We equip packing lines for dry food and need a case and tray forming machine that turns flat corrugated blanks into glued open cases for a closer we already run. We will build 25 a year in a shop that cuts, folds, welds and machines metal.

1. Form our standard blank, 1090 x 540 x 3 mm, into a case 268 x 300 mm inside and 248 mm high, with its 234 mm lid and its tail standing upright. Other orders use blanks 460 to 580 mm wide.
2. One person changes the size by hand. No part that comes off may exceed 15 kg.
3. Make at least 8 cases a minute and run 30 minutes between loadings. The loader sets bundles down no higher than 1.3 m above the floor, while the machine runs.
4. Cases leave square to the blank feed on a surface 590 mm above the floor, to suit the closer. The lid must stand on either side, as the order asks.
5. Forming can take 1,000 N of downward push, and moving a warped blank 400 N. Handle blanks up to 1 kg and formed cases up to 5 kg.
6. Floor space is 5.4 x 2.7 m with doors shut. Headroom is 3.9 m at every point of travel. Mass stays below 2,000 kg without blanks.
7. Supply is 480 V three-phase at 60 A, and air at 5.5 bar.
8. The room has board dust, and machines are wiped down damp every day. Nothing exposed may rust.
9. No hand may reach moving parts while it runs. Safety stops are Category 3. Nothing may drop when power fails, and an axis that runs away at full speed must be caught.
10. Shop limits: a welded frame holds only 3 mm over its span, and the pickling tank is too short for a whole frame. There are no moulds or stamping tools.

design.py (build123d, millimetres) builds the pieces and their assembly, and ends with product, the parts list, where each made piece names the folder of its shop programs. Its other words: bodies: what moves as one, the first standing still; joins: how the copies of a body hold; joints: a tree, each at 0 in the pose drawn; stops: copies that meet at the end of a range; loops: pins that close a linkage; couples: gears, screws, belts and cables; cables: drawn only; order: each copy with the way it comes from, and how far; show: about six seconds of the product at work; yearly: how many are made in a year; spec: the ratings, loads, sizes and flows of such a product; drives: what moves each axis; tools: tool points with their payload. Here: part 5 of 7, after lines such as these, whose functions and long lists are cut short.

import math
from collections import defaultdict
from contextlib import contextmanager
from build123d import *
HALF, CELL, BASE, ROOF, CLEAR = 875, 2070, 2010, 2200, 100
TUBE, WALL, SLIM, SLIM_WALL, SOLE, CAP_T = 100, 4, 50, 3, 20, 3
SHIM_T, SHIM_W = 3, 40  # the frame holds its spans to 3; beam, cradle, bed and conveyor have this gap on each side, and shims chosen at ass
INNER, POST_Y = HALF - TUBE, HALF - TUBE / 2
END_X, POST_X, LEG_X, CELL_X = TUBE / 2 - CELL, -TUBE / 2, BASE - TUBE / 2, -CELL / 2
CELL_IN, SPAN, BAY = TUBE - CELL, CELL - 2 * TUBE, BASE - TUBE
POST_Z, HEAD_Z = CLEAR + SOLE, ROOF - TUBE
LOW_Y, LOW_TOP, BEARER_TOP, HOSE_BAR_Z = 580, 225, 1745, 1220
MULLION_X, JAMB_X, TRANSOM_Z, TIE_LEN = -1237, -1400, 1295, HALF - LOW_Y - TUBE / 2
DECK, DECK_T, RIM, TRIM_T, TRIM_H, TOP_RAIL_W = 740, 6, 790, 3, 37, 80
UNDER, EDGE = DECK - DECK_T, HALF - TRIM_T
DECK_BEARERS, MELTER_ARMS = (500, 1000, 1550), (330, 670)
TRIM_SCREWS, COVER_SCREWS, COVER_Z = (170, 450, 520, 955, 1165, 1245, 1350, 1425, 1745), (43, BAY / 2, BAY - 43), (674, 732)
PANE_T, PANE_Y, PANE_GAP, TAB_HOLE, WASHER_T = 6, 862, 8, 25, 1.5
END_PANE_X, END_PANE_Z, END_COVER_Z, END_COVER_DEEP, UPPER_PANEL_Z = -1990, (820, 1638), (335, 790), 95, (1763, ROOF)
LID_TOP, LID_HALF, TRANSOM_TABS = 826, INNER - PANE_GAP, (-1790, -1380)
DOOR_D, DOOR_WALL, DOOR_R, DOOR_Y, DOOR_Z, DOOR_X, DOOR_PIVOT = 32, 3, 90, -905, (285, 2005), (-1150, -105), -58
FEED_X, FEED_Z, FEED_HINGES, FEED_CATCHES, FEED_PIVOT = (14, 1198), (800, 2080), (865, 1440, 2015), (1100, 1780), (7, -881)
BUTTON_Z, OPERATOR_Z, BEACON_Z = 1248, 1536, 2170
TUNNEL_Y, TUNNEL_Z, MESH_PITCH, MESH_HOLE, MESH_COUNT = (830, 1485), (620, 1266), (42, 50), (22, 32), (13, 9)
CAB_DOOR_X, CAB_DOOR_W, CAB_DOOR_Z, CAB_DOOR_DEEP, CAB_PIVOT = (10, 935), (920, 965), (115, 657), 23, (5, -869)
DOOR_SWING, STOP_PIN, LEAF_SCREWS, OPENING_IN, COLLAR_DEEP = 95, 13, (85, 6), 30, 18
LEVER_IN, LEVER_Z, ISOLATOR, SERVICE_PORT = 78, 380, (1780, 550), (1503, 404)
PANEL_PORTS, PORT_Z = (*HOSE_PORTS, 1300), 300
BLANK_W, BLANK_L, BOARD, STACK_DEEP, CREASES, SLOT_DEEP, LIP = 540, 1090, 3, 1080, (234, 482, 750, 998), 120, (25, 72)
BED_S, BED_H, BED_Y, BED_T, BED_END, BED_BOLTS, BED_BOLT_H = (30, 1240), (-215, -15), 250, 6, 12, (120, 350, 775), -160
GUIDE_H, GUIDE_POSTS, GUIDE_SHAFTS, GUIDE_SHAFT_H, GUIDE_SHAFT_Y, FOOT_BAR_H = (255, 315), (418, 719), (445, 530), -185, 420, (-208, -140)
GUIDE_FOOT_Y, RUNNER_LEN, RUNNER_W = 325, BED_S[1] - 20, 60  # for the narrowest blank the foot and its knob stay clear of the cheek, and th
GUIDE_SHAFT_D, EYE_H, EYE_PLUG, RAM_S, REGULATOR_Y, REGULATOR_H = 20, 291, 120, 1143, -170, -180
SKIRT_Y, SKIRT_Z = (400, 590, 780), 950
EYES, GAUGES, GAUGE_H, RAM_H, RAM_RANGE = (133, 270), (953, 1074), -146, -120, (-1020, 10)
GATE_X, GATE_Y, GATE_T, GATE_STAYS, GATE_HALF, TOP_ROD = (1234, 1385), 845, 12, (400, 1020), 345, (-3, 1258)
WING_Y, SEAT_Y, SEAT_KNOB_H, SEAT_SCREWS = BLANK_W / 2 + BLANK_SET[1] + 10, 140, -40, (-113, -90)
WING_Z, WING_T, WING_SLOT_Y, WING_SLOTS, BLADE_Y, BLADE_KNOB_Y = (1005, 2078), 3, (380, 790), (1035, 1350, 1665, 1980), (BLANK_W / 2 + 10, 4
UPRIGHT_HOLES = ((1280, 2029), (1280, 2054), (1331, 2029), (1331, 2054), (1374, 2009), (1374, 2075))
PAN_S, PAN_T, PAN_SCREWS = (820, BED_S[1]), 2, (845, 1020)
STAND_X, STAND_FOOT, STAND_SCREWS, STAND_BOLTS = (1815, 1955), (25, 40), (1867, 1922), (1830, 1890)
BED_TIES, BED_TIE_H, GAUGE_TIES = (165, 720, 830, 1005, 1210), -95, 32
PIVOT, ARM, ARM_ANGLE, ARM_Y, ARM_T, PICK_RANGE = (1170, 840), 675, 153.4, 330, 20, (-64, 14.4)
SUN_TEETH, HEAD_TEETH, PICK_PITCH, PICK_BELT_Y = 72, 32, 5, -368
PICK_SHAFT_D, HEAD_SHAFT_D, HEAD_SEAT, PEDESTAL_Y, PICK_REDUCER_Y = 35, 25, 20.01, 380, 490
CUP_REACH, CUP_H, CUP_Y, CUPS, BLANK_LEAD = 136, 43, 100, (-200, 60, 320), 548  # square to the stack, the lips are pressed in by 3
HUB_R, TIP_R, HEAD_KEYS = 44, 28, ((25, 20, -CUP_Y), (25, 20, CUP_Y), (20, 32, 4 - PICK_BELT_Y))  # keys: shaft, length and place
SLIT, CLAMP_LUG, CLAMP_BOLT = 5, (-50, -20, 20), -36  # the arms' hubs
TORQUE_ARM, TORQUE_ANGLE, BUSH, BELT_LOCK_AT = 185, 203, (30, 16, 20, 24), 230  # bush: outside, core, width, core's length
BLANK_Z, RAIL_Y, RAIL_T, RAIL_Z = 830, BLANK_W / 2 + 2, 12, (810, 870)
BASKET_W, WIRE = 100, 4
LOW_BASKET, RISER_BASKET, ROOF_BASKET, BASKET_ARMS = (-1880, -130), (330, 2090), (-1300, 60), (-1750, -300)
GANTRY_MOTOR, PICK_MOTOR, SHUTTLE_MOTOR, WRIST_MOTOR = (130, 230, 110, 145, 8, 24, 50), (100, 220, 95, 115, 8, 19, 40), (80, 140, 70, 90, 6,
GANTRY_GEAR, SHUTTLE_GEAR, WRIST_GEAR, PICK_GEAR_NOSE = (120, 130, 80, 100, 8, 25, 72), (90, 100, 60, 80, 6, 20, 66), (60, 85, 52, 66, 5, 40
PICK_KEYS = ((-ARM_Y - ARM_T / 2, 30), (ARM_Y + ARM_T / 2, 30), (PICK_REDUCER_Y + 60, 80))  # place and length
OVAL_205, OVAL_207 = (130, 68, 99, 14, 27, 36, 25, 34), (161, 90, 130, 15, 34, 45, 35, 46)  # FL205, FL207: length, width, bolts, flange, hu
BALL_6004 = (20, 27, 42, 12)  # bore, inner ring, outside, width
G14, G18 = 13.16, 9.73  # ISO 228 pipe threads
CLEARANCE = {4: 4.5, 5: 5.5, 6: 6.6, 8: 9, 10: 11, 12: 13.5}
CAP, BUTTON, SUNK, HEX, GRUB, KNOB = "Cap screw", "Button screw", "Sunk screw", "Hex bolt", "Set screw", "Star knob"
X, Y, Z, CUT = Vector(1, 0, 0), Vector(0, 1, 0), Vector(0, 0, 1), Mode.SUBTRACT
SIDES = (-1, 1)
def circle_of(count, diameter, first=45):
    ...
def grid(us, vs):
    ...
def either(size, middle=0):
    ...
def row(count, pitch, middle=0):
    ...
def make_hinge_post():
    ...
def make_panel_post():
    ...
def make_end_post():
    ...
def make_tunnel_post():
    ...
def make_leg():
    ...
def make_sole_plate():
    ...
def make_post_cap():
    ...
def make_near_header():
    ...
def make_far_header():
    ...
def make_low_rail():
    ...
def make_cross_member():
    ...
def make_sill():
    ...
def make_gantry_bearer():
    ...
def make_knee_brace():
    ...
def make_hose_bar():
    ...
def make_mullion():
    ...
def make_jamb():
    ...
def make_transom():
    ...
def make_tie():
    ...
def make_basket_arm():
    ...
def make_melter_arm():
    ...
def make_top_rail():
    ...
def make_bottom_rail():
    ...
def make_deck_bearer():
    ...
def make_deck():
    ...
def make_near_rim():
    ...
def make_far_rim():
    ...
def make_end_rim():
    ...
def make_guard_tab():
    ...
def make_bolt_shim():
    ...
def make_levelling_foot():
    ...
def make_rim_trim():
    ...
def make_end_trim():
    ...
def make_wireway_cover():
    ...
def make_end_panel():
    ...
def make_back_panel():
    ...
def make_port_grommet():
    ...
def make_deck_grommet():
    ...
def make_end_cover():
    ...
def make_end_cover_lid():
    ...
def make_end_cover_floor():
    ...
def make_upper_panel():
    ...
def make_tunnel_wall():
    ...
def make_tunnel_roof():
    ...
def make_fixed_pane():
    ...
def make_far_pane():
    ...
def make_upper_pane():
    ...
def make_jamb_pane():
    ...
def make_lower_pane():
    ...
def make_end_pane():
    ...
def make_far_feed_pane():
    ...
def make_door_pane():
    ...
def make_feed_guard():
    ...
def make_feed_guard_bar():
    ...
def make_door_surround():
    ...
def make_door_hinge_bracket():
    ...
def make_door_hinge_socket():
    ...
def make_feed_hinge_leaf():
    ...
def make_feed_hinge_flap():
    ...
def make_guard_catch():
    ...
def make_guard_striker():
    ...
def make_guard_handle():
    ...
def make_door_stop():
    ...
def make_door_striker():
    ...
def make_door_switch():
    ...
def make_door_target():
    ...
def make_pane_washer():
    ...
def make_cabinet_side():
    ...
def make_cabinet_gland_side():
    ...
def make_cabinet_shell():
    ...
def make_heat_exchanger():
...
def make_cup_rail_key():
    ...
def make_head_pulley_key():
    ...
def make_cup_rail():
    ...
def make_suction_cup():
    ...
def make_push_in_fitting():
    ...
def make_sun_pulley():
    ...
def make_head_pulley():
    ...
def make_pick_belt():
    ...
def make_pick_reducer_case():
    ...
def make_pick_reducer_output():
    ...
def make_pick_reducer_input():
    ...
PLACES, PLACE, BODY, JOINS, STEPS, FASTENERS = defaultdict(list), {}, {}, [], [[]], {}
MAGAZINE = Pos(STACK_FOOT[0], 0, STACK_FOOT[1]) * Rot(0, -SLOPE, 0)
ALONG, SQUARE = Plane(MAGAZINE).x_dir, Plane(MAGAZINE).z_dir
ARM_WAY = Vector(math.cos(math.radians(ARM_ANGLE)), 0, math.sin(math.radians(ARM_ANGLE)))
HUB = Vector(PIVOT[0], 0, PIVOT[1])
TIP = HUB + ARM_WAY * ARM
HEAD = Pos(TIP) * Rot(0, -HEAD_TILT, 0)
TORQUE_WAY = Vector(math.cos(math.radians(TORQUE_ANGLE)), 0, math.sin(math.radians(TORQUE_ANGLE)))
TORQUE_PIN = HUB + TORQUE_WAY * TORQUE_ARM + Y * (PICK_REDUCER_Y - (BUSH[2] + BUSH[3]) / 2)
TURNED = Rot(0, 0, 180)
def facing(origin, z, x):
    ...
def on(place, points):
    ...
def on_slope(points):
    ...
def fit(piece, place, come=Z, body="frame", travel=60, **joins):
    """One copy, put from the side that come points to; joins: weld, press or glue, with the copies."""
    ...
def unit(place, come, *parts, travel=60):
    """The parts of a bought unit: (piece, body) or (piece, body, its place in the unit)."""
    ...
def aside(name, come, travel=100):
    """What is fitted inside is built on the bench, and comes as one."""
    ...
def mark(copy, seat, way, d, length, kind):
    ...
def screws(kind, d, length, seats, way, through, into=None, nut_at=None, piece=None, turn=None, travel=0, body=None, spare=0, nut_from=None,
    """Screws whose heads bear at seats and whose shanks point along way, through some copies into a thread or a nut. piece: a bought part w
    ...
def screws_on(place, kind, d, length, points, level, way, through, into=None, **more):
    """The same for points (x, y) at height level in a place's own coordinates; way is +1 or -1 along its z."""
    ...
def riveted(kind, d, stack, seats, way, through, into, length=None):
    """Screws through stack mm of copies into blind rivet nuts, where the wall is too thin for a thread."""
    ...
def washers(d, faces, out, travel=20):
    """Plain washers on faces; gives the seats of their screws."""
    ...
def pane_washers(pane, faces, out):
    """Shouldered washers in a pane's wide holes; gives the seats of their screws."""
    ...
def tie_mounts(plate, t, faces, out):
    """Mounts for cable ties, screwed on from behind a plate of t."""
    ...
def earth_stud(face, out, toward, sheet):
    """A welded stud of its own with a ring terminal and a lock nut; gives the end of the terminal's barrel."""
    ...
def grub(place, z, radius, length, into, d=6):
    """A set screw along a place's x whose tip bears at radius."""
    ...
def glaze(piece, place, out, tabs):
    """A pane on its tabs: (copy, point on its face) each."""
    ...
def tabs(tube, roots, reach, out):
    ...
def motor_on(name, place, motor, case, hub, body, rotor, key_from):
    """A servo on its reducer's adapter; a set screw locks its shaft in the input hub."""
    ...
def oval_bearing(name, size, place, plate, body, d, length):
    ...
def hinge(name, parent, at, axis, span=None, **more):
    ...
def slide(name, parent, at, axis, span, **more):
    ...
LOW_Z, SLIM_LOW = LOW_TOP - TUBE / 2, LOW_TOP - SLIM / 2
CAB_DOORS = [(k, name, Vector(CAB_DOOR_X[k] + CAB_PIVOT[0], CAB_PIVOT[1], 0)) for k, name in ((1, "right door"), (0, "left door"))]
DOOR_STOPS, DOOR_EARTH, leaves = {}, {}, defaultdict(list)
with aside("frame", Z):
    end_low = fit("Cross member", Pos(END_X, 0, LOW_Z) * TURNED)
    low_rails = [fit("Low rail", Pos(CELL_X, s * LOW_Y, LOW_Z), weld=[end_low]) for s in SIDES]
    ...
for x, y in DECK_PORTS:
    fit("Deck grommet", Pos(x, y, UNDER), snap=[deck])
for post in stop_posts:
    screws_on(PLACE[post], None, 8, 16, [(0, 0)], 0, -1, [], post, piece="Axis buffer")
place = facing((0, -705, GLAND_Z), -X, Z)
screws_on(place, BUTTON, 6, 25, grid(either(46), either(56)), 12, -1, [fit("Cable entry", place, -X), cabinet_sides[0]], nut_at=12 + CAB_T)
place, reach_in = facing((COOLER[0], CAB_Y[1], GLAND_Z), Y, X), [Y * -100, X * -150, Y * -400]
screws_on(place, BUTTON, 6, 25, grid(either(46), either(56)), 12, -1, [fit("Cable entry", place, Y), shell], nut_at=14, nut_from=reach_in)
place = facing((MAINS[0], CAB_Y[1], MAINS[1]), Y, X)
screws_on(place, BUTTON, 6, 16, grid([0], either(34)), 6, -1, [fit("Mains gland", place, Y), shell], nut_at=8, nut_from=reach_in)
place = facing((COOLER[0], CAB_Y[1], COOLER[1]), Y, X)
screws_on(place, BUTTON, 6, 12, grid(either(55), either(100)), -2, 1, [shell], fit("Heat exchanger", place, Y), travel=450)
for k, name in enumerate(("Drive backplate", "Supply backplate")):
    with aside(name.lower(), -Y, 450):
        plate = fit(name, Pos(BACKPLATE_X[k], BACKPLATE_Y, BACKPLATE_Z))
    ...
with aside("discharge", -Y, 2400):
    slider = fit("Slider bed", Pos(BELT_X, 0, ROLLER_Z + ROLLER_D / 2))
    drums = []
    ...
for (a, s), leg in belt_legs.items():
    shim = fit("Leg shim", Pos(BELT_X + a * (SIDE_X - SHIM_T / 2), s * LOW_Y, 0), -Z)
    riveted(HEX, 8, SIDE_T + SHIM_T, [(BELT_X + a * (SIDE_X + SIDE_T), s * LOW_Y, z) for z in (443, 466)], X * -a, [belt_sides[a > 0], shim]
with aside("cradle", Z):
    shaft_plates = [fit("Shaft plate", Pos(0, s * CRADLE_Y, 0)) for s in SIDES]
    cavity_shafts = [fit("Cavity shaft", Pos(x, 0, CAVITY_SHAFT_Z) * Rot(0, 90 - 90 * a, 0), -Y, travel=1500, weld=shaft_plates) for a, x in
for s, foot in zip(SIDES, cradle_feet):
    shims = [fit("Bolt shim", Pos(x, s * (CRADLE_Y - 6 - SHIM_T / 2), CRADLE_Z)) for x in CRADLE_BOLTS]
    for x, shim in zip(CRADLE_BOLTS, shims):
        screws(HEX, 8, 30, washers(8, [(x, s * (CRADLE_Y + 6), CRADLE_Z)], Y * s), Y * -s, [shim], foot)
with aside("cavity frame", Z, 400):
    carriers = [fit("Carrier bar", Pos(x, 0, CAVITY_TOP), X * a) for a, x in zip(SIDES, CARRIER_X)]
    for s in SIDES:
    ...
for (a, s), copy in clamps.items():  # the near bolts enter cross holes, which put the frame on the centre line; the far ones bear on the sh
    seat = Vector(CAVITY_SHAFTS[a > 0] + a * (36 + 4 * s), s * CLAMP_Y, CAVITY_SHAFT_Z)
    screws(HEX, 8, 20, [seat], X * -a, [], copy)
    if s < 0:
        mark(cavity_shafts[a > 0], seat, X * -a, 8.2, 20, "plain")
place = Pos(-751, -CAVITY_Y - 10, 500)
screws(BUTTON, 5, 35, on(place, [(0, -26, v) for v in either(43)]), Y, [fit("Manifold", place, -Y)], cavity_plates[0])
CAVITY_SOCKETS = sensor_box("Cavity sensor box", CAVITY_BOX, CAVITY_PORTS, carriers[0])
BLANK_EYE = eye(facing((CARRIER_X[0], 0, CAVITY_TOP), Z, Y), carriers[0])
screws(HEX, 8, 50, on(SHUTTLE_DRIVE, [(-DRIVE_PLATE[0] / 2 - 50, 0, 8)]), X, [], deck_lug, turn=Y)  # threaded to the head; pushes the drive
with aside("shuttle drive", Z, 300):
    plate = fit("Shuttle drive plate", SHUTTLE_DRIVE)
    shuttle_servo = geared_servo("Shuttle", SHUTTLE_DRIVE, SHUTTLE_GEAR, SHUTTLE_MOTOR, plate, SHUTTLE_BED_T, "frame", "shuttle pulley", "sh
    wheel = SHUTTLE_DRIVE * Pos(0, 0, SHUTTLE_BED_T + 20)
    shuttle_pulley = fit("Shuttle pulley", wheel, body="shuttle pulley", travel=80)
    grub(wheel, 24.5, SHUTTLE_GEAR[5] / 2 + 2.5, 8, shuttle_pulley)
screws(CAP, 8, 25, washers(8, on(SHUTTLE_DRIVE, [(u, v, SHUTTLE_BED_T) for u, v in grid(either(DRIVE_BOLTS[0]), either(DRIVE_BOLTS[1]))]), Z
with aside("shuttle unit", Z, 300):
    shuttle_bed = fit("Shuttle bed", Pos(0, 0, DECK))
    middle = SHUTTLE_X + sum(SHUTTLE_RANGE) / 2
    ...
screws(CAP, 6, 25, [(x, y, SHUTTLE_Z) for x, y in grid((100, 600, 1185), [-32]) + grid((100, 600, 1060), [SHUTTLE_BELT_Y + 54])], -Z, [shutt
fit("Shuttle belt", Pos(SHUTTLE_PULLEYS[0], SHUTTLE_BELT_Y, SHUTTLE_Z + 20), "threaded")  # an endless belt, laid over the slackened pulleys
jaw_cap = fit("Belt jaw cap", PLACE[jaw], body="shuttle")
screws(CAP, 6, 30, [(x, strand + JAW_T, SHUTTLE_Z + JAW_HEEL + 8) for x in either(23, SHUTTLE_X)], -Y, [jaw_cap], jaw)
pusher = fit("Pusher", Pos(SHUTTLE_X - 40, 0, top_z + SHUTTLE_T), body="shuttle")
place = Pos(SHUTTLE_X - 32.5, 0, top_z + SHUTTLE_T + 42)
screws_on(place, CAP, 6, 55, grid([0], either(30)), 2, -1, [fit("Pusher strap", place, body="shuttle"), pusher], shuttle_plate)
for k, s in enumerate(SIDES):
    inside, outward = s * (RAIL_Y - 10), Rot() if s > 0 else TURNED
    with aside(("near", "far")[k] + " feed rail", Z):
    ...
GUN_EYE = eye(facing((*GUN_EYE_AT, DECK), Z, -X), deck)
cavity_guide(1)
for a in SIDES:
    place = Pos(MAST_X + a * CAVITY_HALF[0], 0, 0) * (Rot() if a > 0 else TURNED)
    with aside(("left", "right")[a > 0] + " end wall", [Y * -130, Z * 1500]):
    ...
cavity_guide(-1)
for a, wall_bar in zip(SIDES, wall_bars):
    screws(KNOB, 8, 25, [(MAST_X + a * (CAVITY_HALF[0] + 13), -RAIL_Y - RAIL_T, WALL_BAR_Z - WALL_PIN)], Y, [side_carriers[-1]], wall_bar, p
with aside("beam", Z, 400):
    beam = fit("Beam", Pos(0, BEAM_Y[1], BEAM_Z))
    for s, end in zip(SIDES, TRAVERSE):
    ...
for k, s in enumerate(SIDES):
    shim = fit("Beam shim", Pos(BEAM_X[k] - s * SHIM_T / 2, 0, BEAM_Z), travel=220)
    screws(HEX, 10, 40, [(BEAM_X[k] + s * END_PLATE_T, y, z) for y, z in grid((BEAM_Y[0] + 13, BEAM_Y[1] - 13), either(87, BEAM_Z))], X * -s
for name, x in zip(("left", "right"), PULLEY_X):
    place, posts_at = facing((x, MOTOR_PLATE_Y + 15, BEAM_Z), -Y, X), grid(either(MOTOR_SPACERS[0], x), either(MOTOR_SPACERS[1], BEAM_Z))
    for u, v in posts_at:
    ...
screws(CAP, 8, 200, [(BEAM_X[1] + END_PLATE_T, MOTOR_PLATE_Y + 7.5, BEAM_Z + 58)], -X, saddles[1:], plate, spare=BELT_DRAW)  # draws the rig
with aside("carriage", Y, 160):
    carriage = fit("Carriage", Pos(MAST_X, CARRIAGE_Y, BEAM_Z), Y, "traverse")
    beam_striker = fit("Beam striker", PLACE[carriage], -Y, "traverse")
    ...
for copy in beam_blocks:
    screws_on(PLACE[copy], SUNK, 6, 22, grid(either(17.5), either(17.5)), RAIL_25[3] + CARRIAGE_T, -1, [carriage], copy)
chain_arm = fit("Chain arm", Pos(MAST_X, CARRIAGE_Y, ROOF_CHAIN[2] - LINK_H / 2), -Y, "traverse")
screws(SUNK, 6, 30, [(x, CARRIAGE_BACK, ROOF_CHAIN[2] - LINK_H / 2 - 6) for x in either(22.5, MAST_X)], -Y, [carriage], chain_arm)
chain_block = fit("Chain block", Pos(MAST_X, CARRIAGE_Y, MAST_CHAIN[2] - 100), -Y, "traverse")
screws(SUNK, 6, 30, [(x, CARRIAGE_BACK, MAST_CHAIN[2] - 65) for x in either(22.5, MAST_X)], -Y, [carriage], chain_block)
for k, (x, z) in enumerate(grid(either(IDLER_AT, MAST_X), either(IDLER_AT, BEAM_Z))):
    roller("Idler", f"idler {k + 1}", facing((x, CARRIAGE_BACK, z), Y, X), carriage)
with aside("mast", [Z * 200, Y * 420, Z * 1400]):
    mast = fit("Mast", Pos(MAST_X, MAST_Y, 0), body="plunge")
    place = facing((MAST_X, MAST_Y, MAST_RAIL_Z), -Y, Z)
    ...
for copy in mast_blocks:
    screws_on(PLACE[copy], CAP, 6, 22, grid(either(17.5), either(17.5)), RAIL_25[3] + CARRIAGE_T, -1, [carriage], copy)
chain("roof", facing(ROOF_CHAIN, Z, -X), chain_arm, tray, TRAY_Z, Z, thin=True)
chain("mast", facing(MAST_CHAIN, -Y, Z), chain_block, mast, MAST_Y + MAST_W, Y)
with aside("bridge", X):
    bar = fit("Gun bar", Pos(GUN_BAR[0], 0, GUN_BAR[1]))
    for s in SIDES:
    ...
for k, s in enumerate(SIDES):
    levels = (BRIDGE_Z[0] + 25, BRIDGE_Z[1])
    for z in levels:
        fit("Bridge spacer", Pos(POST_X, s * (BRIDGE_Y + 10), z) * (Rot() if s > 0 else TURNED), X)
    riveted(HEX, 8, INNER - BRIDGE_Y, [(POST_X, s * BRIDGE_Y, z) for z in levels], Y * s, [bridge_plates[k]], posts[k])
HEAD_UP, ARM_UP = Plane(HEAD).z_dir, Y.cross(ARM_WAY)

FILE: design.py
with aside("picker", Z, 200):
    with aside("cup head", Z):
        head_shaft = fit("Head shaft", facing(TIP, -Y, HEAD_UP), body="cup head")
        for s in SIDES:
            fit("Cup rail key", facing(TIP + Y * (s * CUP_Y), -Y, HEAD_UP), HEAD_UP, "cup head", 20)
            place = HEAD * Pos(0, s * CUP_Y, 0)
            rail = fit("Cup rail", place, Y * s, "cup head", 320)
            grub(facing(place.position, -Y, HEAD_UP), 0, HEAD_SHAFT_D / 2 + 3, 12, rail, 8)
            screws_on(place, None, G14, 22, grid(CUPS, [0]), CUP_H - CUP_REACH, 1, [], rail, piece="Suction cup")
            screws_on(place, None, G14, 22, grid(CUPS, [0]), CUP_H - CUP_REACH + 26, -1, [], rail, piece="Push-in fitting")
    shaft = Pos(HUB) * Rot(0, -ARM_ANGLE, 0)
    pick_shaft = fit("Pick shaft", shaft, body="pick")
    for s in SIDES:
        fit("Pick key", shaft * Pos(0, s * (ARM_Y + ARM_T / 2), 0), ARM_WAY, "pick")
        place = facing(HUB + Y * (s * (ARM_Y + ARM_T / 2)), Y * s, ARM_WAY)
        with aside(("near", "far")[s > 0] + " arm", Y * s, 300):
            arm = fit("Pick arm", place, body="pick")
            rings = unit(place * Pos(ARM, 0, ARM_T / 2 - BALL_6004[3]), Y * s, ("Head bearing outer", "pick"), ("Head bearing inner", "cup head"))
            JOINS += [[rings[0], arm, "press"], [rings[1], head_shaft, "press"], [arm, pick_shaft, "clamp"]]
        screws(CAP, 10, 55, [place.position + ARM_WAY * CLAMP_BOLT + ARM_UP * CLAMP_LUG[2]], -ARM_UP, [arm], nut_at=2 * CLAMP_LUG[2])  # the slit hub grips the shaft, and the key times it
    fit("Head pulley key", PLACE[head_shaft] * Pos(0, 0, HEAD_KEYS[2][2]), HEAD_UP, "cup head", 20)
    wheel = facing(TIP + Y * PICK_BELT_Y, -Y, HEAD_UP)
    head_pulley = fit("Head pulley", wheel, -Y, "cup head")
    grub(wheel, 17, HEAD_KEYS[2][0] / 2 + 2.5, 6, head_pulley)
    pedestals = []
    for s, name in zip(SIDES, ("Near pedestal", "Far pedestal")):
        with aside(name.lower() + " unit", Y * s, 260):
            pedestals += [fit(name, Pos(HUB + Y * (s * (PEDESTAL_Y + 10))))]
            if s < 0:
                place = facing(HUB + Y * PICK_BELT_Y, Y, X)
                sun = fit("Sun pulley", place, Y)
                screws_on(place, SUNK, 6, 35, circle_of(4, 64), 10, -1, [sun], pedestals[0])
        oval_bearing("Pick", OVAL_207, facing(HUB + Y * (s * (PEDESTAL_Y + 20)), Y * s, X * s), pedestals[-1], "pick", 12, 30)
    fit("Pick belt", facing(HUB + Y * PICK_BELT_Y, Y, ARM_WAY), "threaded", "pick")  # laid open round both pulleys, then locked and tensioned
    fit("Reducer key", shaft * Pos(0, PICK_KEYS[2][0], 0), ARM_WAY, "pick")
    with aside("pick drive", Y, 160):
        torque_arm = fit("Torque arm", facing(HUB + Y * (PICK_REDUCER_Y - BUSH[2]), Y, TORQUE_WAY))
        bush = unit(PLACE[torque_arm] * Pos(TORQUE_ARM, 0, 0), Y, ("Torque bush", "frame"), ("Torque bush core", "frame"))
        JOINS += [[bush[0], torque_arm, "press"]]
        place = facing(HUB + Y * PICK_REDUCER_Y, Y, X)
        adapter = facing(HUB + Vector(-PICK_GEAR_NOSE, PICK_REDUCER_Y + 60, 0), X, -Z)
        pick_servo = unit(place, Y, ("Pick reducer case", "frame"), ("Pick reducer output", "pick", Rot(0, 0, -ARM_ANGLE)), ("Pick reducer input", "pick rotor", place.inverse() * adapter))
        screws_on(place, CAP, 8, 40, circle_of(4, 125), -BUSH[2], 1, [torque_arm], pick_servo[0])
        pick_servo += motor_on("Pick", adapter, PICK_MOTOR, pick_servo[0], pick_servo[2], "frame", "pick rotor", Y)
    grub(PLACE[pick_servo[1]] * Rot(0, 0, 180), 128, PICK_SHAFT_D / 2, 8, pick_servo[1], 8)
for copy in pedestals:
    screws(HEX, 10, 25, [(x, PLACE[copy].position.Y, UNDER) for x in either(65, PIVOT[0])], Z, [deck], copy)
screws(HEX, 10, 40, washers(10, [TORQUE_PIN + Y * BUSH[3]], Y), -Y, [], torque_lug)
fit("Blank", HEAD * Pos(0, 0, -CUP_REACH), [Plane(HEAD).z_dir * -5, Plane(HEAD).x_dir * 1300], "cup head")
hinge("pick", "frame", HUB, Y * -1, PICK_RANGE)
hinge("cup head", "pick", TIP, Y * -1)
hinge("pick rotor", "frame", adapter.position, X)

# Magazine
with aside("bed", Z, 300):
    ram = unit(MAGAZINE * Pos(0, 0, RAM_H), Z, ("Ram barrel", "frame"), ("Ram carriage", "backing plate", Pos(RAM_S, 0, 0)))
    bed_ends = []
    for piece, s, start, levels in (("Bed front", -1, BED_S[0], (-195, -100)), ("Bed back", 1, BED_S[1] - BED_END, (-190, -60))):
        bed_ends += [(fit(piece, MAGAZINE * Pos(start, 0, 0), ALONG * s), start + BED_END / 2, levels)]
        screws(CAP, 6, 25, on_slope((BED_S[s > 0], y, RAM_H + h) for y, h in grid(either(22), either(22))), ALONG * -s, [bed_ends[-1][0]], ram[0])
    gate_seats = [fit("Gate seat", MAGAZINE * Pos(0, s * SEAT_Y, 0), -ALONG) for s in SIDES]
    for s, copy in zip(SIDES, gate_seats):
        screws(CAP, 8, 40, on_slope((0, s * SEAT_Y, h) for h in SEAT_SCREWS), ALONG, [copy], bed_ends[0][0])
    place = MAGAZINE * facing((BED_S[1], REGULATOR_Y, REGULATOR_H), X, Y)
    screws_on(place, CAP, 4, 20, grid(either(26), [0]), 0, -1, [bed_ends[1][0]], fit("Regulator", place, -ALONG, travel=100))
    bed_sides, pan_tabs = [], []
    for s in SIDES:
        with aside(("near", "far")[s > 0] + " bed side", Y * s):
            bed_sides += [fit("Bed side", MAGAZINE * Pos(0, s * (BED_Y - BED_T / 2), 0))]
            pan_tabs += tabs(bed_sides[-1], on_slope((u, s * (BED_Y - BED_T), BED_H[0]) for u in PAN_SCREWS), Y * -s, -SQUARE)
            stations = grid(BED_TIES, [BED_TIE_H]) + [(u + a * GAUGE_TIES, GAUGE_H) for u, a in grid(GAUGES, SIDES)]
            tie_mounts(bed_sides[-1], BED_T, on_slope((u, s * BED_Y, h) for u, h in stations if s < 0), Y * s)
        runner = fit("Bed runner", MAGAZINE * Pos(RUNNER_LEN / 2, s * (BED_Y - BED_T - RUNNER_W / 2), 0) * (Rot() if s > 0 else TURNED), SQUARE)
        screws(BUTTON, 6, 30, on_slope((u, s * BED_Y, -26) for u in row(4, 360, RUNNER_LEN / 2)), Y * -s, bed_sides[-1:], runner)
        for copy, u, levels in bed_ends:
            screws(BUTTON, 6, 20, on_slope((u, s * BED_Y, h) for h in levels), Y * -s, bed_sides[-1:], copy)
    pan = fit("Bed pan", MAGAZINE, -SQUARE)
    for tab, face in pan_tabs:
        screws(BUTTON, 6, 12, [face - SQUARE * PAN_T], SQUARE, [pan], tab)
    screws(None, G18, 12, on_slope((u, -BED_Y, GAUGE_H) for u in GAUGES), Y, [], bed_sides[0], piece="Gauge")
    with aside("backing", SQUARE):
        place = MAGAZINE * Pos(STACK_DEEP, 0, RAM_H + 50)
        base = fit("Backing base", place, body="backing plate")
        backing = fit("Backing plate", MAGAZINE * Pos(STACK_DEEP, 0, 0), SQUARE, "backing plate", weld=[base])
        for y in either(100):
            fit("Backing gusset", place * Pos(6, y, 6), SQUARE, "backing plate", weld=[base, backing])
    screws_on(place, CAP, 6, 16, grid(either(30, RAM_S - STACK_DEEP), either(30)), 6, -1, [base], ram[1])
for k, s in enumerate(SIDES):
    for u in BED_BOLTS:
        shim = fit("Bolt shim", MAGAZINE * Pos(u, s * (BED_Y + SHIM_T / 2), BED_BOLT_H), [SQUARE * 70, Y * (s * 700)])
        screws(HEX, 8, 30, on_slope([(u, s * (BED_Y + SHIM_T + 8), BED_BOLT_H)]), Y * -s, [cheeks[k], shim, bed_sides[k]], nut_at=8 + SHIM_T + BED_T)
slide("backing plate", "frame", on_slope([(RAM_S, 0, RAM_H)])[0], ALONG, RAM_RANGE)
guide_shafts = [fit("Guide shaft", MAGAZINE * Pos(u, 0, GUIDE_SHAFT_H), -Y, travel=900) for u in GUIDE_SHAFTS]
for s in SIDES:
    y = s * GUIDE_FOOT_Y
    with aside(("near", "far")[s > 0] + " side guide", Y * s, 200):
        foot = fit("Guide foot", MAGAZINE * Pos(0, y, 0))
        for seat in on_slope((u, y - 10, GUIDE_SHAFT_H) for u in GUIDE_SHAFTS):
            mark(foot, seat, Y, GUIDE_SHAFT_D + 0.2, 20, "plain")
        guide_posts = [fit("Guide post", MAGAZINE * Pos(u, y, 0), SQUARE, weld=[foot]) for u in GUIDE_POSTS]
        stand_offs = [fit("Guide spacer", MAGAZINE * Pos(u, s * (GUIDE_FOOT_Y - 8 + RAIL_Y + 6) / 2, 0), Y * -s) for u in GUIDE_POSTS]
        rail = fit("Side guide", MAGAZINE * Pos(0, s * (RAIL_Y + 3), 0), Y * -s)
        for u, post, stand_off in zip(GUIDE_POSTS, guide_posts, stand_offs):
            screws(CAP, 5, 60, on_slope((u, y + s * 8, h) for h in either(14, sum(GUIDE_H) / 2)), Y * -s, [post, stand_off], rail)
        for u in EYES * (s < 0):
            place = MAGAZINE * Pos(u, -RAIL_Y - 6, EYE_H)
            screws(CAP, 4, 12, on(place, [(v, -7, 0) for v in either(17.5)]), Y, [fit("Photo-eye", place, -Y)], rail)
    screws(KNOB, 8, 45, on_slope([(GUIDE_SHAFTS[1], y, GUIDE_SHAFT_H + GUIDE_SHAFT_D / 2 + 45)]), -SQUARE, [], foot)
    y = s * (GUIDE_SHAFT_Y - STAND_FOOT[0] / 2)
    foot = fit("Stand foot", Pos(0, y, 0), Y * s)
    screws(CAP, 6, 20, [(x, y, UNDER) for x in STAND_BOLTS], Z, [deck], foot)
    stand = fit("Shaft stand", Pos(0, s * (GUIDE_SHAFT_Y + 6), 0))
    screws(BUTTON, 6, 25, [(x, s * (GUIDE_SHAFT_Y + 12), DECK + 24) for x in STAND_SCREWS], Y * -s, [stand], foot, spare=8)
    for u, copy in zip(GUIDE_SHAFTS, guide_shafts):
        screws(BUTTON, 8, 25, on_slope([(u, s * (GUIDE_SHAFT_Y + 12), GUIDE_SHAFT_H)]), Y * -s, [stand], copy)

# Gate
uprights, stays = [], []
for k, s in enumerate(SIDES):
    with aside(("near", "far")[k] + " upright", Z):
        uprights += [fit("Gate upright", Pos(0, s * (GATE_Y - GATE_T / 2), 0))]
        for x, z in UPRIGHT_HOLES:  # for the stays of other sizes' gates
            mark(uprights[k], Vector(x, s * GATE_Y, z), Y * -s, CLEARANCE[6], GATE_T, "plain")
        outward, face = Rot() if s > 0 else TURNED, GATE_X[1] + WING_T
        wing = fit("Gate wing", Pos(face - WING_T / 2, 0, 0) * outward, X)
        screws(BUTTON, 5, 16, [(face, s * (GATE_Y - GATE_T / 2), z) for z in row(4, 350, 1500)], -X, [wing], uprights[k])
        skirt = fit("Gate skirt", Pos(GATE_X[1] - PANE_T / 2, 0, 0) * outward, -X)
        screws(BUTTON, 6, 20, [(face, s * y, SKIRT_Z) for y in SKIRT_Y], -X, [wing, skirt], nut_at=WING_T + PANE_T)
        blade = fit("Wing blade", Pos(face + WING_T / 2, 0, 0) * outward, X)
        screws(KNOB, 8, 20, [(face + WING_T, s * BLADE_KNOB_Y, z) for z in WING_SLOTS[1:3]], -X, [blade], fit("Blade bar", Pos(GATE_X[1] - 5, s * BLADE_KNOB_Y, 0), -X))
        for h in GATE_STAYS:
            stay = fit("Gate stay", MAGAZINE * Pos(0, s * (GATE_Y - GATE_T), h) * Rot(90 + s * 90, 0, 0), -X)
            screws(BUTTON, 6, 25, on_slope((15, s * GATE_Y, v) for v in either(13, h)), Y * -s, uprights[-1:], stay)
            stays += [(stay, s, h)]
    screws(HEX, 8, 20, [(x, s * (GATE_Y + 10), z) for x, z in grid((1255, 1340), (828, 902))], Y * -s, [gate_feet[k]], uprights[k])
gate = fit("Gate frame", MAGAZINE, SQUARE, travel=1300)
for stay, s, h in stays:
    screws(KNOB, 8, 25, on_slope([(-GATE_T, s * (GATE_HALF - 25), h)]), ALONG, [gate], stay)
for s, copy in zip(SIDES, gate_seats):
    screws(KNOB, 8, 25, on_slope([(-GATE_T, s * SEAT_Y, SEAT_KNOB_H)]), ALONG, [gate], copy, path=[ALONG * -50, SQUARE * 1500])
fit("Blank stack", MAGAZINE, SQUARE, "stack", 400)
slide("stack", "frame", MAGAZINE.position, ALONG, (0, RAM_RANGE[1]), after={"backing plate": RAM_RANGE[1]}, lifts_off=True)
with aside("hold-down", -ALONG):
    place = MAGAZINE * Pos(TOP_ROD[0], 0, TOP_ROD[1])
    sleeve = fit("Hold-down sleeve", place)
    fit("Hold-down comb", place, -SQUARE, weld=[sleeve])
    top_rod = fit("Top rod", place, -Y, travel=1100)
    screws_on(place, GRUB, 6, 8, grid([0], either(150)), 20.5, -1, [], sleeve)
for k, s in enumerate(SIDES):
    screws(BUTTON, 8, 25, [place.position + Y * (s * GATE_Y)], Y * -s, [uprights[k]], top_rod)

# Baskets, controls, air and glue
low = fit("Low basket", Pos(LOW_BASKET[0], -720, LOW_TOP), Z, travel=10)
for x, arm in zip(BASKET_ARMS, basket_arms):
    riveted(BUTTON, 6, WIRE, [(x, -720, LOW_TOP + WIRE)], -Z, [low], arm)
riser = fit("Riser basket", facing((-TUBE - 90, -715, RISER_BASKET[0]), -Y, Z), -X, travel=5)
for z, tube in ((UNDER - TUBE / 2, sill), (BEARER_TOP - TUBE / 2, bearers[1])):
    riveted(BUTTON, 6, WIRE, [(-TUBE - WIRE, -693, z)], X, [riser], tube)
roof = fit("Roof basket", Pos(ROOF_BASKET[0], BASKET_W / 2 - INNER, HEAD_Z + 10))
riveted(BUTTON, 6, WIRE, [(ROOF_BASKET[0] + x, WIRE - INNER, HEAD_Z + 30) for x in (150, 1050)], -Y, [roof], headers[0])
place = facing((CELL_X, INNER, ROOF - TUBE / 2), Y, X)
riveted(BUTTON, 5, 3, on(place, [(u, 0, -3) for u in either(463)]), Y, [fit("Status light", place, -Y)], headers[1])
place = Pos(-820, -845, HEAD_Z)
riveted(BUTTON, 5, 4, on(place, [(u, 0, -4) for u in either(90)]), Z, [fit("Door switch", place, -Z)], headers[0])
place = Pos(0, -POST_Y, BUTTON_Z)
box = unit(place, X, ("Button box", "frame"), ("Stop collar", "frame", Pos(52, -36, -26)), ("Stop button", "frame", facing((52, -39, -26), -Y, X)), ("Reset button", "frame", facing((52, -36, 38), -Y, X)))[0]
riveted(BUTTON, 6, 4, on(place, [(4, 0, v) for v in either(91)]), -X, [box], posts[0])
place = Pos(POST_X + 12, INNER - 35, BEACON_Z)
riveted(CAP, 6, 6, on(place, [(u, 29, -35) for u in either(11)]), Y, [fit("Beacon", place, -Y)], posts[1])
place = Pos(560, 660, DECK)
screws_on(place, BUTTON, 6, 12, grid(either(120), [0]), 6, -1, [fit("Valve bank", place)], deck)

# Panels
with aside("back panel", Y):
    panel_copy = fit("Back panel", Pos(0, EDGE, 0))
    place = Pos(1300, EDGE + 2, 560)
    screws(BUTTON, 6, 16, on(place, [(u, 4, 0) for u in either(118)]), -Y, [fit("Air unit", place, Y), panel_copy], nut_at=6)
    for x in PANEL_PORTS:
        fit("Port grommet", facing((x, EDGE, PORT_Z), Y, X), Y, snap=[panel_copy])
riveted(BUTTON, 6, 2, [(x, EDGE + 2, sum(COVER_Z) / 2 + 4) for x in COVER_SCREWS], -Y, [panel_copy], top_rails[1])
riveted(BUTTON, 6, 2, [(x, EDGE + 2, 192) for x in COVER_SCREWS], -Y, [panel_copy], bottom_rail)
place = Pos(sum(MELTER_ARMS) / 2, EDGE + 210, POST_Z + SLIM)
melter = fit("Melter", place)
for x, arm in zip(MELTER_ARMS, melter_arms):
    riveted(HEX, 8, 5, [(x, y, POST_Z + SLIM + 5) for y in either(165, EDGE + 210)], -Z, [melter], arm)
panel_copy = fit("End panel", Pos(BASE, 0, 0), X)
for s, leg in zip(SIDES, legs):
    riveted(BUTTON, 6, 2, [(BASE + 2, s * POST_Y, z) for z in (230, 690)], -X, [panel_copy], leg)
for z, tube in zip((LOW_Z, UNDER - TUBE / 2), end_members):
    riveted(BUTTON, 6, 2, [(BASE + 2, 0, z)], -X, [panel_copy], tube)
riveted(BUTTON, 6, TRIM_T, [(BASE + TRIM_T, y, RIM - 22) for y in row(3, 700)], -X, [fit("End trim", Pos(BASE, 0, RIM), X)], end_rim)
riveted(BUTTON, 8, TRIM_T, [(x, -HALF, RIM - 21) for x in TRIM_SCREWS], Y, [fit("Rim trim", Pos(0, -HALF, RIM), -Y)], rims[0])
with aside("end cover", -X, 130):
    end_cover = fit("End cover", Pos(-CELL, 0, 0))
    end_tabs += tabs(fit("End cover lid", PLACE[end_cover], weld=[end_cover]), [(END_PANE_X, 0, LID_TOP)], Z, -X)
    end_floor = fit("End cover floor", PLACE[end_cover], -Z, weld=[end_cover])
riveted(BUTTON, 6, 2, [(-CELL - 2, 0, LOW_Z)], X, [end_floor], end_low)
for panel_copy, levels in ((end_cover, (380, 745)), (end_floor, [LOW_Z]), (fit("Upper panel", Pos(-CELL, 0, 0), -X), (1800, UPPER_PANEL_Z[1] - 40))):
    for s, post in zip(SIDES, end_posts):
        riveted(BUTTON, 6, 2, [(-CELL - 2, s * (POST_Y + 8), z) for z in levels], X, [panel_copy], post)
TUNNEL_X = (CELL_IN + 1, JAMB_X - SLIM / 2 - 1)
with aside("tunnel", Y, 700):
    roof = fit("Tunnel roof", Pos(sum(TUNNEL_X) / 2, 0, TUNNEL_Z[1]))
    walls = [fit("Tunnel wall", Pos(x, 0, 0), -Z, weld=[roof]) for x in TUNNEL_X]
for s, x, wall, tube in zip(SIDES, TUNNEL_X, walls, (end_posts[1], jamb)):
    riveted(BUTTON, 6, 2, [(x - s, HALF - SLIM / 2, z) for z in (780, 990, 1200)], X * s, [wall], tube)

# Clear guards
glaze("Fixed pane", Pos(0, -PANE_Y - PANE_T, 0), -Y, near_tabs)
glaze("Far pane", Pos(0, PANE_Y, 0), Y, far_tabs)
glaze("Upper pane", Pos(0, PANE_Y, 0), Y, upper_tabs)
glaze("Jamb pane", Pos(0, PANE_Y, 0), Y, jamb_tabs)
glaze("Lower pane", Pos(0, PANE_Y, 0), Y, lower_tabs)
glaze("End pane", Pos(END_PANE_X, 0, 0), -X, end_tabs)
glaze("Far feed pane", Pos(0, GATE_Y, 0), Y, feed_tabs + [(uprights[1], Vector(GATE_X[0] + 21, GATE_Y, z)) for z in (980, 1500, 1900)])
place = Pos(0, HALF, OPERATOR_Z)
box = fit("Operator box", place, Y)
riveted(BUTTON, 8, 4, on(place, [(u, 4, v) for u, v in grid((-66, -34), either(173))]), -Y, [box], posts[1])

# Walk-in door
DOOR_INSIDE = DOOR_Y + DOOR_D / 2 + PANE_T
stop_at = Pos(MULLION_X + SLIM / 2, SLIM / 2 - HALF, 1150)
riveted(CAP, 5, 24, on(stop_at, [(24, 0, v) for v in either(18)]), -X, [fit("Door stop", stop_at, X)], mullions[0])
with aside("walk-in door leaf", -Y):
    surround = fit("Door surround", Pos(0, DOOR_Y, 0), body="walk-in door")
    door_hinges = []
    for z in DOOR_Z:
        place = Pos(DOOR_PIVOT, DOOR_Y, z)
        door_hinges += [unit(place, X, ("Door hinge bracket", "frame"), ("Door hinge socket", "walk-in door"))]
        screws_on(place, GRUB, 8, 8, [(-72, 0)], DOOR_D / 2 + 8, -1, [], door_hinges[-1][1])
    door_pane = fit("Door pane", Pos(0, DOOR_INSIDE - PANE_T, 0), Y, "walk-in door")
    seats = pane_washers(door_pane, [(x, DOOR_INSIDE, z) for x, z in grid((-950, -600, -250), DOOR_Z) + grid(DOOR_X[:1], row(3, 620, sum(DOOR_Z) / 2))], Y)
    riveted(BUTTON, 6, PANE_T + WASHER_T, seats, -Y, [], surround)
    place = Pos(stop_at.position.X, DOOR_INSIDE, stop_at.position.Z)
    screws(BUTTON, 4, 10, on(place, [(16, -PANE_T, v) for v in either(18)]), Y, [door_pane], fit("Door striker", place, Y, "walk-in door"))
    place = Pos(-820, DOOR_INSIDE, HEAD_Z - 38)
    screws(BUTTON, 4, 16, on(place, [(u, -PANE_T, 0) for u in either(32)]), Y, [door_pane], fit("Door target", place, Y, "walk-in door"))
for z, (bracket, _) in zip(DOOR_Z, door_hinges):
    riveted(CAP, 6, 8, [(x, -HALF - 8, v) for x, v in grid(either(14, DOOR_PIVOT), either(44, z))], Y, [bracket], posts[0])
hinge("walk-in door", "frame", (DOOR_PIVOT, DOOR_Y, sum(DOOR_Z) / 2), Z, (0, 100), holds_by="hand")  # a 60 N magnet holds it shut, and lets go to a push from inside

# Feed guard
BAR_X = FEED_X[1] - 20
for z in FEED_CATCHES:
    place = Pos(GATE_X[0] - 14, -GATE_Y - 12, z)
    catch = fit("Guard catch", place, -Y)
    screws(CAP, 5, 20, on(place, [(26, 1, v) for v in either(14)]), Y, [catch], uprights[0])
with aside("feed guard leaf", -Y):
    pane = fit("Feed guard", Pos(0, -HALF, 0), body="feed guard")
    bar = fit("Feed guard bar", Pos(BAR_X, PANE_T - HALF, 0), Y, "feed guard")
    screws(BUTTON, 6, 16, pane_washers(pane, [(BAR_X, -HALF, z) for z in (883, *FEED_CATCHES, *either(72, FEED_HINGES[1]), 1994)], -Y), Y, [], bar)
    for z in FEED_CATCHES:
        place = Pos(BAR_X, PANE_T + 12 - HALF, z)
        screws(SUNK, 4, 12, on(place, [(0, 4, v) for v in either(16)]), -Y, [fit("Guard striker", place, Y, "feed guard")], bar)
    handle = fit("Guard handle", Pos(BAR_X, -HALF, FEED_HINGES[1]), -Y, "feed guard")
    screws(BUTTON, 6, 30, [(BAR_X, PANE_T + 12 - HALF, z) for z in either(47, FEED_HINGES[1])], -Y, [bar, pane], handle)
    feed_hinges = []
    for z in FEED_HINGES:
        feed_hinges += [unit(Pos(*FEED_PIVOT, z), -Y, ("Feed hinge leaf", "frame"), ("Feed hinge flap", "feed guard"))]
        pane_washers(pane, [(FEED_PIVOT[0] + 26, PANE_T - HALF, v) for v in either(26, z)], Y)
        screws(BUTTON, 6, 25, [(FEED_PIVOT[0] + 26, -HALF - 5, v) for v in either(26, z)], Y, feed_hinges[-1][1:], nut_at=5 + PANE_T + WASHER_T)
for z, (leaf, _) in zip(FEED_HINGES, feed_hinges):
    riveted(BUTTON, 6, 5, [(FEED_PIVOT[0] - 24, -HALF - 5, v) for v in either(26, z)], Y, [leaf], posts[0])
hinge("feed guard", "frame", (*FEED_PIVOT, FEED_HINGES[1]), Z, (-147, 0), holds_by="hand")  # two 50 N magnets hold it shut

# Cabinet doors
for k, name, pivot in CAB_DOORS:
    x0, lever = CAB_DOOR_X[k], name + " lever"
    with aside(name + " leaf", [X * -9, Y * -200]):  # it is hung open and swung shut
        door = fit(name.capitalize(), Pos(x0, -HALF, 0), body=name)
        strips = [fit("Hinge strip", Pos(pivot + Vector(*LEAF_SCREWS, z - s * 4.5)), Y, name, weld=[door]) for s, z in zip(SIDES, CAB_DOOR_Z)]
        DOOR_EARTH[k] = earth_stud((x0 + 120, 2 - HALF, 230), Y, Z, door)
        fit(("Left", "Right")[k] + " gasket", Pos(x0, 2 - HALF, 0), Y, name, glue=[door])
        place = facing((x0 + CAB_DOOR_W[k] - LEVER_IN, -HALF, LEVER_Z), -Y, -Z)
        housing, handle = unit(place, -Y, ("Lever housing", name), ("Lever", lever))
        screws_on(place, BUTTON, 5, 12, grid((50, 100), [0]), -2, 1, [door], housing)
        fit("Lever tongue", place, Y, lever)
        hinge(lever, name, place.position, Y, (0, 90), holds_by=[housing, handle])
        if k:
            place = facing((ISOLATOR[0], -HALF, ISOLATOR[1]), -Y, -Z)
            screws_on(place, BUTTON, 4, 10, grid([0], either(28)), -2, 1, [door], unit(place, -Y, ("Isolator plate", name), ("Isolator grip", name))[0])
            place = facing((SERVICE_PORT[0], -HALF, SERVICE_PORT[1]), -Y, X)
            screws_on(place, BUTTON, 4, 16, grid(either(56), either(34)), 8, -1, [unit(place, -Y, ("Service port", name), ("Service port lid", name))[0], door], nut_at=10)
    for s, leaf, strip in zip(SIDES, leaves[name], strips):
        screws_on(PLACE[strip], BUTTON, 5, 12, grid(either(40), [0]), s * 9.5, -s, [leaf, door], strip)
    hinge(name, "frame", pivot + Z * LEVER_Z, Z, (-DOOR_SWING, 0), holds_by="hand", after={lever: 90})  # the lever's tongue holds it shut
riveted(BUTTON, 6, TRIM_T, [(x, -HALF, sum(COVER_Z) / 2 + 4) for x in COVER_SCREWS], Y, [fit("Wireway cover", Pos(0, -HALF, 0), -Y)], top_rails[0])


def copies(name, piece):
    return [place * piece for place in PLACES[name]]


if __name__ == "__main__":
    assembly = Compound(children=[
        *copies("Hinge post", make_hinge_post()),  # Hinge post
        *copies("Panel post", make_panel_post()),  # Panel post
        *copies("End post", make_end_post()),  # End post
        *copies("Tunnel post", make_tunnel_post()),  # Tunnel post
        *copies("Leg", make_leg()),  # Leg
        *copies("Sole plate", make_sole_plate()),  # Sole plate
        *copies("Post cap", make_post_cap()),  # Post cap
        *copies("Near header", make_near_header()),  # Near header
        *copies("Far header", make_far_header()),  # Far header
        *copies("Low rail", make_low_rail()),  # Low rail
        *copies("Cross member", make_cross_member()),  # Cross member
        *copies("Sill", make_sill()),  # Sill
        *copies("Gantry bearer", make_gantry_bearer()),  # Gantry bearer
        *copies("Knee brace", make_knee_brace()),  # Knee brace
        *copies("Hose bar", make_hose_bar()),  # Hose bar
        *copies("Mullion", make_mullion()),  # Mullion
        *copies("Jamb", make_jamb()),  # Jamb
        *copies("Transom", make_transom()),  # Transom
        *copies("Tie", make_tie()),  # Tie
        *copies("Basket arm", make_basket_arm()),  # Basket arm
        *copies("Melter arm", make_melter_arm()),  # Melter arm
        *copies("Top rail", make_top_rail()),  # Top rail
        *copies("Bottom rail", make_bottom_rail()),  # Bottom rail
        *copies("Deck bearer", make_deck_bearer()),  # Deck bearer
        *copies("Deck", make_deck()),  # Deck
        *copies("Near rim", make_near_rim()),  # Near rim
        *copies("Far rim", make_far_rim()),  # Far rim
        *copies("End rim", make_end_rim()),  # End rim
        *copies("Guard tab", make_guard_tab()),  # Guard tab
        *copies("Bolt shim", make_bolt_shim()),  # Bolt shim
        *copies("Levelling foot", make_levelling_foot()),  # Levelling foot
        *copies("Rim trim", make_rim_trim()),  # Rim trim
        *copies("End trim", make_end_trim()),  # End trim
        *copies("Wireway cover", make_wireway_cover()),  # Wireway cover
        *copies("End panel", make_end_panel()),  # End panel
        *copies("Back panel", make_back_panel()),  # Back panel
        *copies("Port grommet", make_port_grommet()),  # Port grommet
        *copies("Deck grommet", make_deck_grommet()),  # Deck grommet
        *copies("End cover", make_end_cover()),  # End cover
        *copies("End cover lid", make_end_cover_lid()),  # End cover lid
        *copies("End cover floor", make_end_cover_floor()),  # End cover floor
        *copies("Upper panel", make_upper_panel()),  # Upper panel

        *copies("Tunnel wall", make_tunnel_wall()),  # Tunnel wall
        *copies("Tunnel roof", make_tunnel_roof()),  # Tunnel roof
        *copies("Fixed pane", make_fixed_pane()),  # Fixed pane
        *copies("Far pane", make_far_pane()),  # Far pane
        *copies("Upper pane", make_upper_pane()),  # Upper pane
        *copies("Jamb pane", make_jamb_pane()),  # Jamb pane
        *copies("Lower pane", make_lower_pane()),  # Lower pane
        *copies("End pane", make_end_pane()),  # End pane
        *copies("Far feed pane", make_far_feed_pane()),  # Far feed pane
        *copies("Door pane", make_door_pane()),  # Door pane
        *copies("Feed guard", make_feed_guard()),  # Feed guard
        *copies("Feed guard bar", make_feed_guard_bar()),  # Feed guard bar
        *copies("Door surround", make_door_surround()),  # Door surround
        *copies("Door hinge bracket", make_door_hinge_bracket()),  # Door hinge bracket
        *copies("Door hinge socket", make_door_hinge_socket()),  # Door hinge socket
        *copies("Feed hinge leaf", make_feed_hinge_leaf()),  # Feed hinge leaf
        *copies("Feed hinge flap", make_feed_hinge_flap()),  # Feed hinge flap
        *copies("Guard catch", make_guard_catch()),  # Guard catch
        *copies("Guard striker", make_guard_striker()),  # Guard striker
        *copies("Guard handle", make_guard_handle()),  # Guard handle
        *copies("Door stop", make_door_stop()),  # Door stop
        *copies("Door striker", make_door_striker()),  # Door striker
        *copies("Door switch", make_door_switch()),  # Door switch
        *copies("Door target", make_door_target()),  # Door target
        *copies("Pane washer", make_pane_washer()),  # Pane washer
        *copies("Cabinet side", make_cabinet_side()),  # Cabinet side
        *copies("Cabinet gland side", make_cabinet_gland_side()),  # Cabinet gland side
        *copies("Cabinet shell", make_cabinet_shell()),  # Cabinet shell
        *copies("Heat exchanger", make_heat_exchanger()),  # Heat exchanger
        *copies("Earth stud", make_earth_stud()),  # Earth stud
        *copies("Earth lug", make_earth_lug()),  # Earth lug
        *copies("Mains gland", make_mains_gland()),  # Mains gland
        *copies("Cable entry", make_cable_entry()),  # Cable entry
        *copies("Cabinet front", make_cabinet_front()),  # Cabinet front
        *copies("Left collar bar", make_left_collar_bar()),  # Left collar bar
        *copies("Right collar bar", make_right_collar_bar()),  # Right collar bar
        *copies("Collar post", make_collar_post()),  # Collar post
        *copies("Left gasket", make_left_gasket()),  # Left gasket
        *copies("Right gasket", make_right_gasket()),  # Right gasket
        *copies("Left door", make_left_door()),  # Left door
        *copies("Right door", make_right_door()),  # Right door
        *copies("Hinge strip", make_hinge_strip()),  # Hinge strip
        *copies("Pivot bracket", make_pivot_bracket()),  # Pivot bracket
        *copies("Stop pin", make_stop_pin()),  # Stop pin
        *copies("Pivot leaf", make_pivot_leaf()),  # Pivot leaf
        *copies("Lever housing", make_lever_housing()),  # Lever housing
        *copies("Lever", make_lever()),  # Lever
        *copies("Lever tongue", make_lever_tongue()),  # Lever tongue
        *copies("Isolator plate", make_isolator_plate()),  # Isolator plate
        *copies("Isolator grip", make_isolator_grip()),  # Isolator grip
        *copies("Service port", make_service_port()),  # Service port
        *copies("Service port lid", make_service_port_lid()),  # Service port lid
        *copies("Backplate spacer", make_backplate_spacer()),  # Backplate spacer
        *copies("Drive backplate", make_drive_backplate()),  # Drive backplate
        *copies("Supply backplate", make_supply_backplate()),  # Supply backplate
        *copies("Servo drive", make_servo_drive()),  # Servo drive
        *copies("Inverter", make_inverter()),  # Inverter
        *copies("Controller", make_controller()),  # Controller
        *copies("Safety relay", make_safety_relay()),  # Safety relay
        *copies("Power supply", make_power_supply()),  # Power supply
        *copies("Contactor", make_contactor()),  # Contactor
        *copies("Breaker", make_breaker()),  # Breaker
        *copies("Isolator", make_isolator()),  # Isolator
        *copies("Terminal rail", make_terminal_rail()),  # Terminal rail
        *copies("Button box", make_button_box()),  # Button box
        *copies("Stop collar", make_stop_collar()),  # Stop collar
        *copies("Stop button", make_stop_button()),  # Stop button
        *copies("Reset button", make_reset_button()),  # Reset button
        *copies("Operator box", make_operator_box()),  # Operator box
        *copies("Beacon", make_beacon()),  # Beacon
        *copies("Status light", make_status_light()),  # Status light
        *copies("Melter", make_melter()),  # Melter
        *copies("Air unit", make_air_unit()),  # Air unit
        *copies("Valve bank", make_valve_bank()),  # Valve bank
        *copies("Manifold", make_manifold()),  # Manifold
        *copies("Process eye", make_process_eye()),  # Process eye
        *copies("Cavity sensor box", make_cavity_sensor_box()),  # Cavity sensor box
        *copies("Mandrel sensor box", make_mandrel_sensor_box()),  # Mandrel sensor box
        *copies("Tie mount", make_tie_mount()),  # Tie mount
        *copies("Low basket", make_low_basket()),  # Low basket
        *copies("Riser basket", make_riser_basket()),  # Riser basket
        *copies("Roof basket", make_roof_basket()),  # Roof basket
        *copies("Cradle foot", make_cradle_foot()),  # Cradle foot
        *copies("Shaft plate", make_shaft_plate()),  # Shaft plate
        *copies("Cavity shaft", make_cavity_shaft()),  # Cavity shaft
        *copies("Shaft clamp", make_shaft_clamp()),  # Shaft clamp
        *copies("Cavity plate", make_cavity_plate()),  # Cavity plate
        *copies("Carrier bar", make_carrier_bar()),  # Carrier bar
        *copies("Side carrier", make_side_carrier()),  # Side carrier
        *copies("Guide lug", make_guide_lug()),  # Guide lug
        *copies("Wall dowel", make_wall_dowel()),  # Wall dowel
        *copies("End wall bar", make_end_wall_bar()),  # End wall bar
        *copies("End plough", make_end_plough()),  # End plough
        *copies("Press plate", make_press_plate()),  # Press plate
        *copies("Corner plough", make_corner_plough()),  # Corner plough
        *copies("Flap guide", make_flap_guide()),  # Flap guide
        *copies("Press cylinder", make_press_cylinder()),  # Press cylinder
        *copies("Press piston", make_press_piston()),  # Press piston
        *copies("Press end switch", make_press_end_switch()),  # Press end switch
        *copies("Rail spacer", make_rail_spacer()),  # Rail spacer
        *copies("Rail foot", make_rail_foot()),  # Rail foot
        *copies("Feed post", make_feed_post()),  # Feed post
        *copies("Feed rail", make_feed_rail()),  # Feed rail
        *copies("Cavity rail", make_cavity_rail()),  # Cavity rail
        *copies("Feed wear strip", make_feed_wear_strip()),  # Feed wear strip
        *copies("Cavity wear strip", make_cavity_wear_strip()),  # Cavity wear strip
        *copies("Hold-down strip", make_hold_down_strip()),  # Hold-down strip
        *copies("Blank stop", make_blank_stop()),  # Blank stop
        *copies("Belt leg", make_belt_leg()),  # Belt leg
        *copies("Leg shim", make_leg_shim()),  # Leg shim
        *copies("Belt side", make_belt_side()),  # Belt side
        *copies("Tail plate", make_tail_plate()),  # Tail plate
        *copies("Take-up strap", make_take_up_strap()),  # Take-up strap
        *copies("Jack lug", make_jack_lug()),  # Jack lug
        *copies("Slider bed", make_slider_bed()),  # Slider bed
        *copies("Roller tube", make_roller_tube()),  # Roller tube
        *copies("Roller disc", make_roller_disc()),  # Roller disc
        *copies("Drive axle", make_drive_axle()),  # Drive axle
        *copies("Axle key", make_axle_key()),  # Axle key
        *copies("Tail axle", make_tail_axle()),  # Tail axle
        *copies("Discharge belt", make_discharge_belt()),  # Discharge belt
        *copies("Belt bearing housing", make_belt_bearing_housing()),  # Belt bearing housing
        *copies("Belt bearing ring", make_belt_bearing_ring()),  # Belt bearing ring
        *copies("Belt gearmotor", make_belt_gearmotor()),  # Belt gearmotor
        *copies("Belt gearmotor sleeve", make_belt_gearmotor_sleeve()),  # Belt gearmotor sleeve
        *copies("Lane bracket", make_lane_bracket()),  # Lane bracket
        *copies("Eye tab", make_eye_tab()),  # Eye tab
        *copies("Lane guide", make_lane_guide()),  # Lane guide
        *copies("Shuttle bed", make_shuttle_bed()),  # Shuttle bed
        *copies("Shuttle drive plate", make_shuttle_drive_plate()),  # Shuttle drive plate
        *copies("Deck lug", make_deck_lug()),  # Deck lug
        *copies("Shuttle rail", make_shuttle_rail()),  # Shuttle rail
        *copies("Shuttle block", make_shuttle_block()),  # Shuttle block
        *copies("Shuttle plate", make_shuttle_plate()),  # Shuttle plate
        *copies("Belt jaw", make_belt_jaw()),  # Belt jaw
        *copies("Belt jaw cap", make_belt_jaw_cap()),  # Belt jaw cap
        *copies("Pusher", make_pusher()),  # Pusher
        *copies("Pusher strap", make_pusher_strap()),  # Pusher strap
        *copies("Shuttle belt", make_shuttle_belt()),  # Shuttle belt
        *copies("Shuttle pulley", make_shuttle_pulley()),  # Shuttle pulley
        *copies("End buffer", make_end_buffer()),  # End buffer
        *copies("Buffer core", make_buffer_core()),  # Buffer core
        *copies("Bridge plate", make_bridge_plate()),  # Bridge plate
        *copies("Bridge spacer", make_bridge_spacer()),  # Bridge spacer
        *copies("Bridge cover", make_bridge_cover()),  # Bridge cover
        *copies("Bridge bar", make_bridge_bar()),  # Bridge bar
        *copies("Gun bar", make_gun_bar()),  # Gun bar
        *copies("Glue gun", make_glue_gun()),  # Glue gun
        *copies("Near pedestal", make_near_pedestal()),  # Near pedestal
        *copies("Far pedestal", make_far_pedestal()),  # Far pedestal
        *copies("Torque arm", make_torque_arm()),  # Torque arm
        *copies("Torque bush", make_torque_bush()),  # Torque bush
        *copies("Torque bush core", make_torque_bush_core()),  # Torque bush core
        *copies("Torque lug", make_torque_lug()),  # Torque lug
        *copies("Pick stop post", make_pick_stop_post()),  # Pick stop post
        *copies("Pick bearing housing", make_pick_bearing_housing()),  # Pick bearing housing
        *copies("Pick bearing ring", make_pick_bearing_ring()),  # Pick bearing ring
        *copies("Pick shaft", make_pick_shaft()),  # Pick shaft
        *copies("Reducer key", make_reducer_key()),  # Reducer key
        *copies("Pick key", make_pick_key()),  # Pick key
        *copies("Pick arm", make_pick_arm()),  # Pick arm
        *copies("Head bearing outer", make_head_bearing_outer()),  # Head bearing outer
        *copies("Head bearing inner", make_head_bearing_inner()),  # Head bearing inner
        *copies("Head shaft", make_head_shaft()),  # Head shaft
        *copies("Cup rail key", make_cup_rail_key()),  # Cup rail key
        *copies("Head pulley key", make_head_pulley_key()),  # Head pulley key
        *copies("Cup rail", make_cup_rail()),  # Cup rail
        *copies("Suction cup", make_suction_cup()),  # Suction cup
        *copies("Push-in fitting", make_push_in_fitting()),  # Push-in fitting
        *copies("Sun pulley", make_sun_pulley()),  # Sun pulley
        *copies("Head pulley", make_head_pulley()),  # Head pulley
        *copies("Pick belt", make_pick_belt()),  # Pick belt
        *copies("Pick reducer case", make_pick_reducer_case()),  # Pick reducer case
        *copies("Pick reducer output", make_pick_reducer_output()),  # Pick reducer output
        *copies("Pick reducer input", make_pick_reducer_input()),  # Pick reducer input
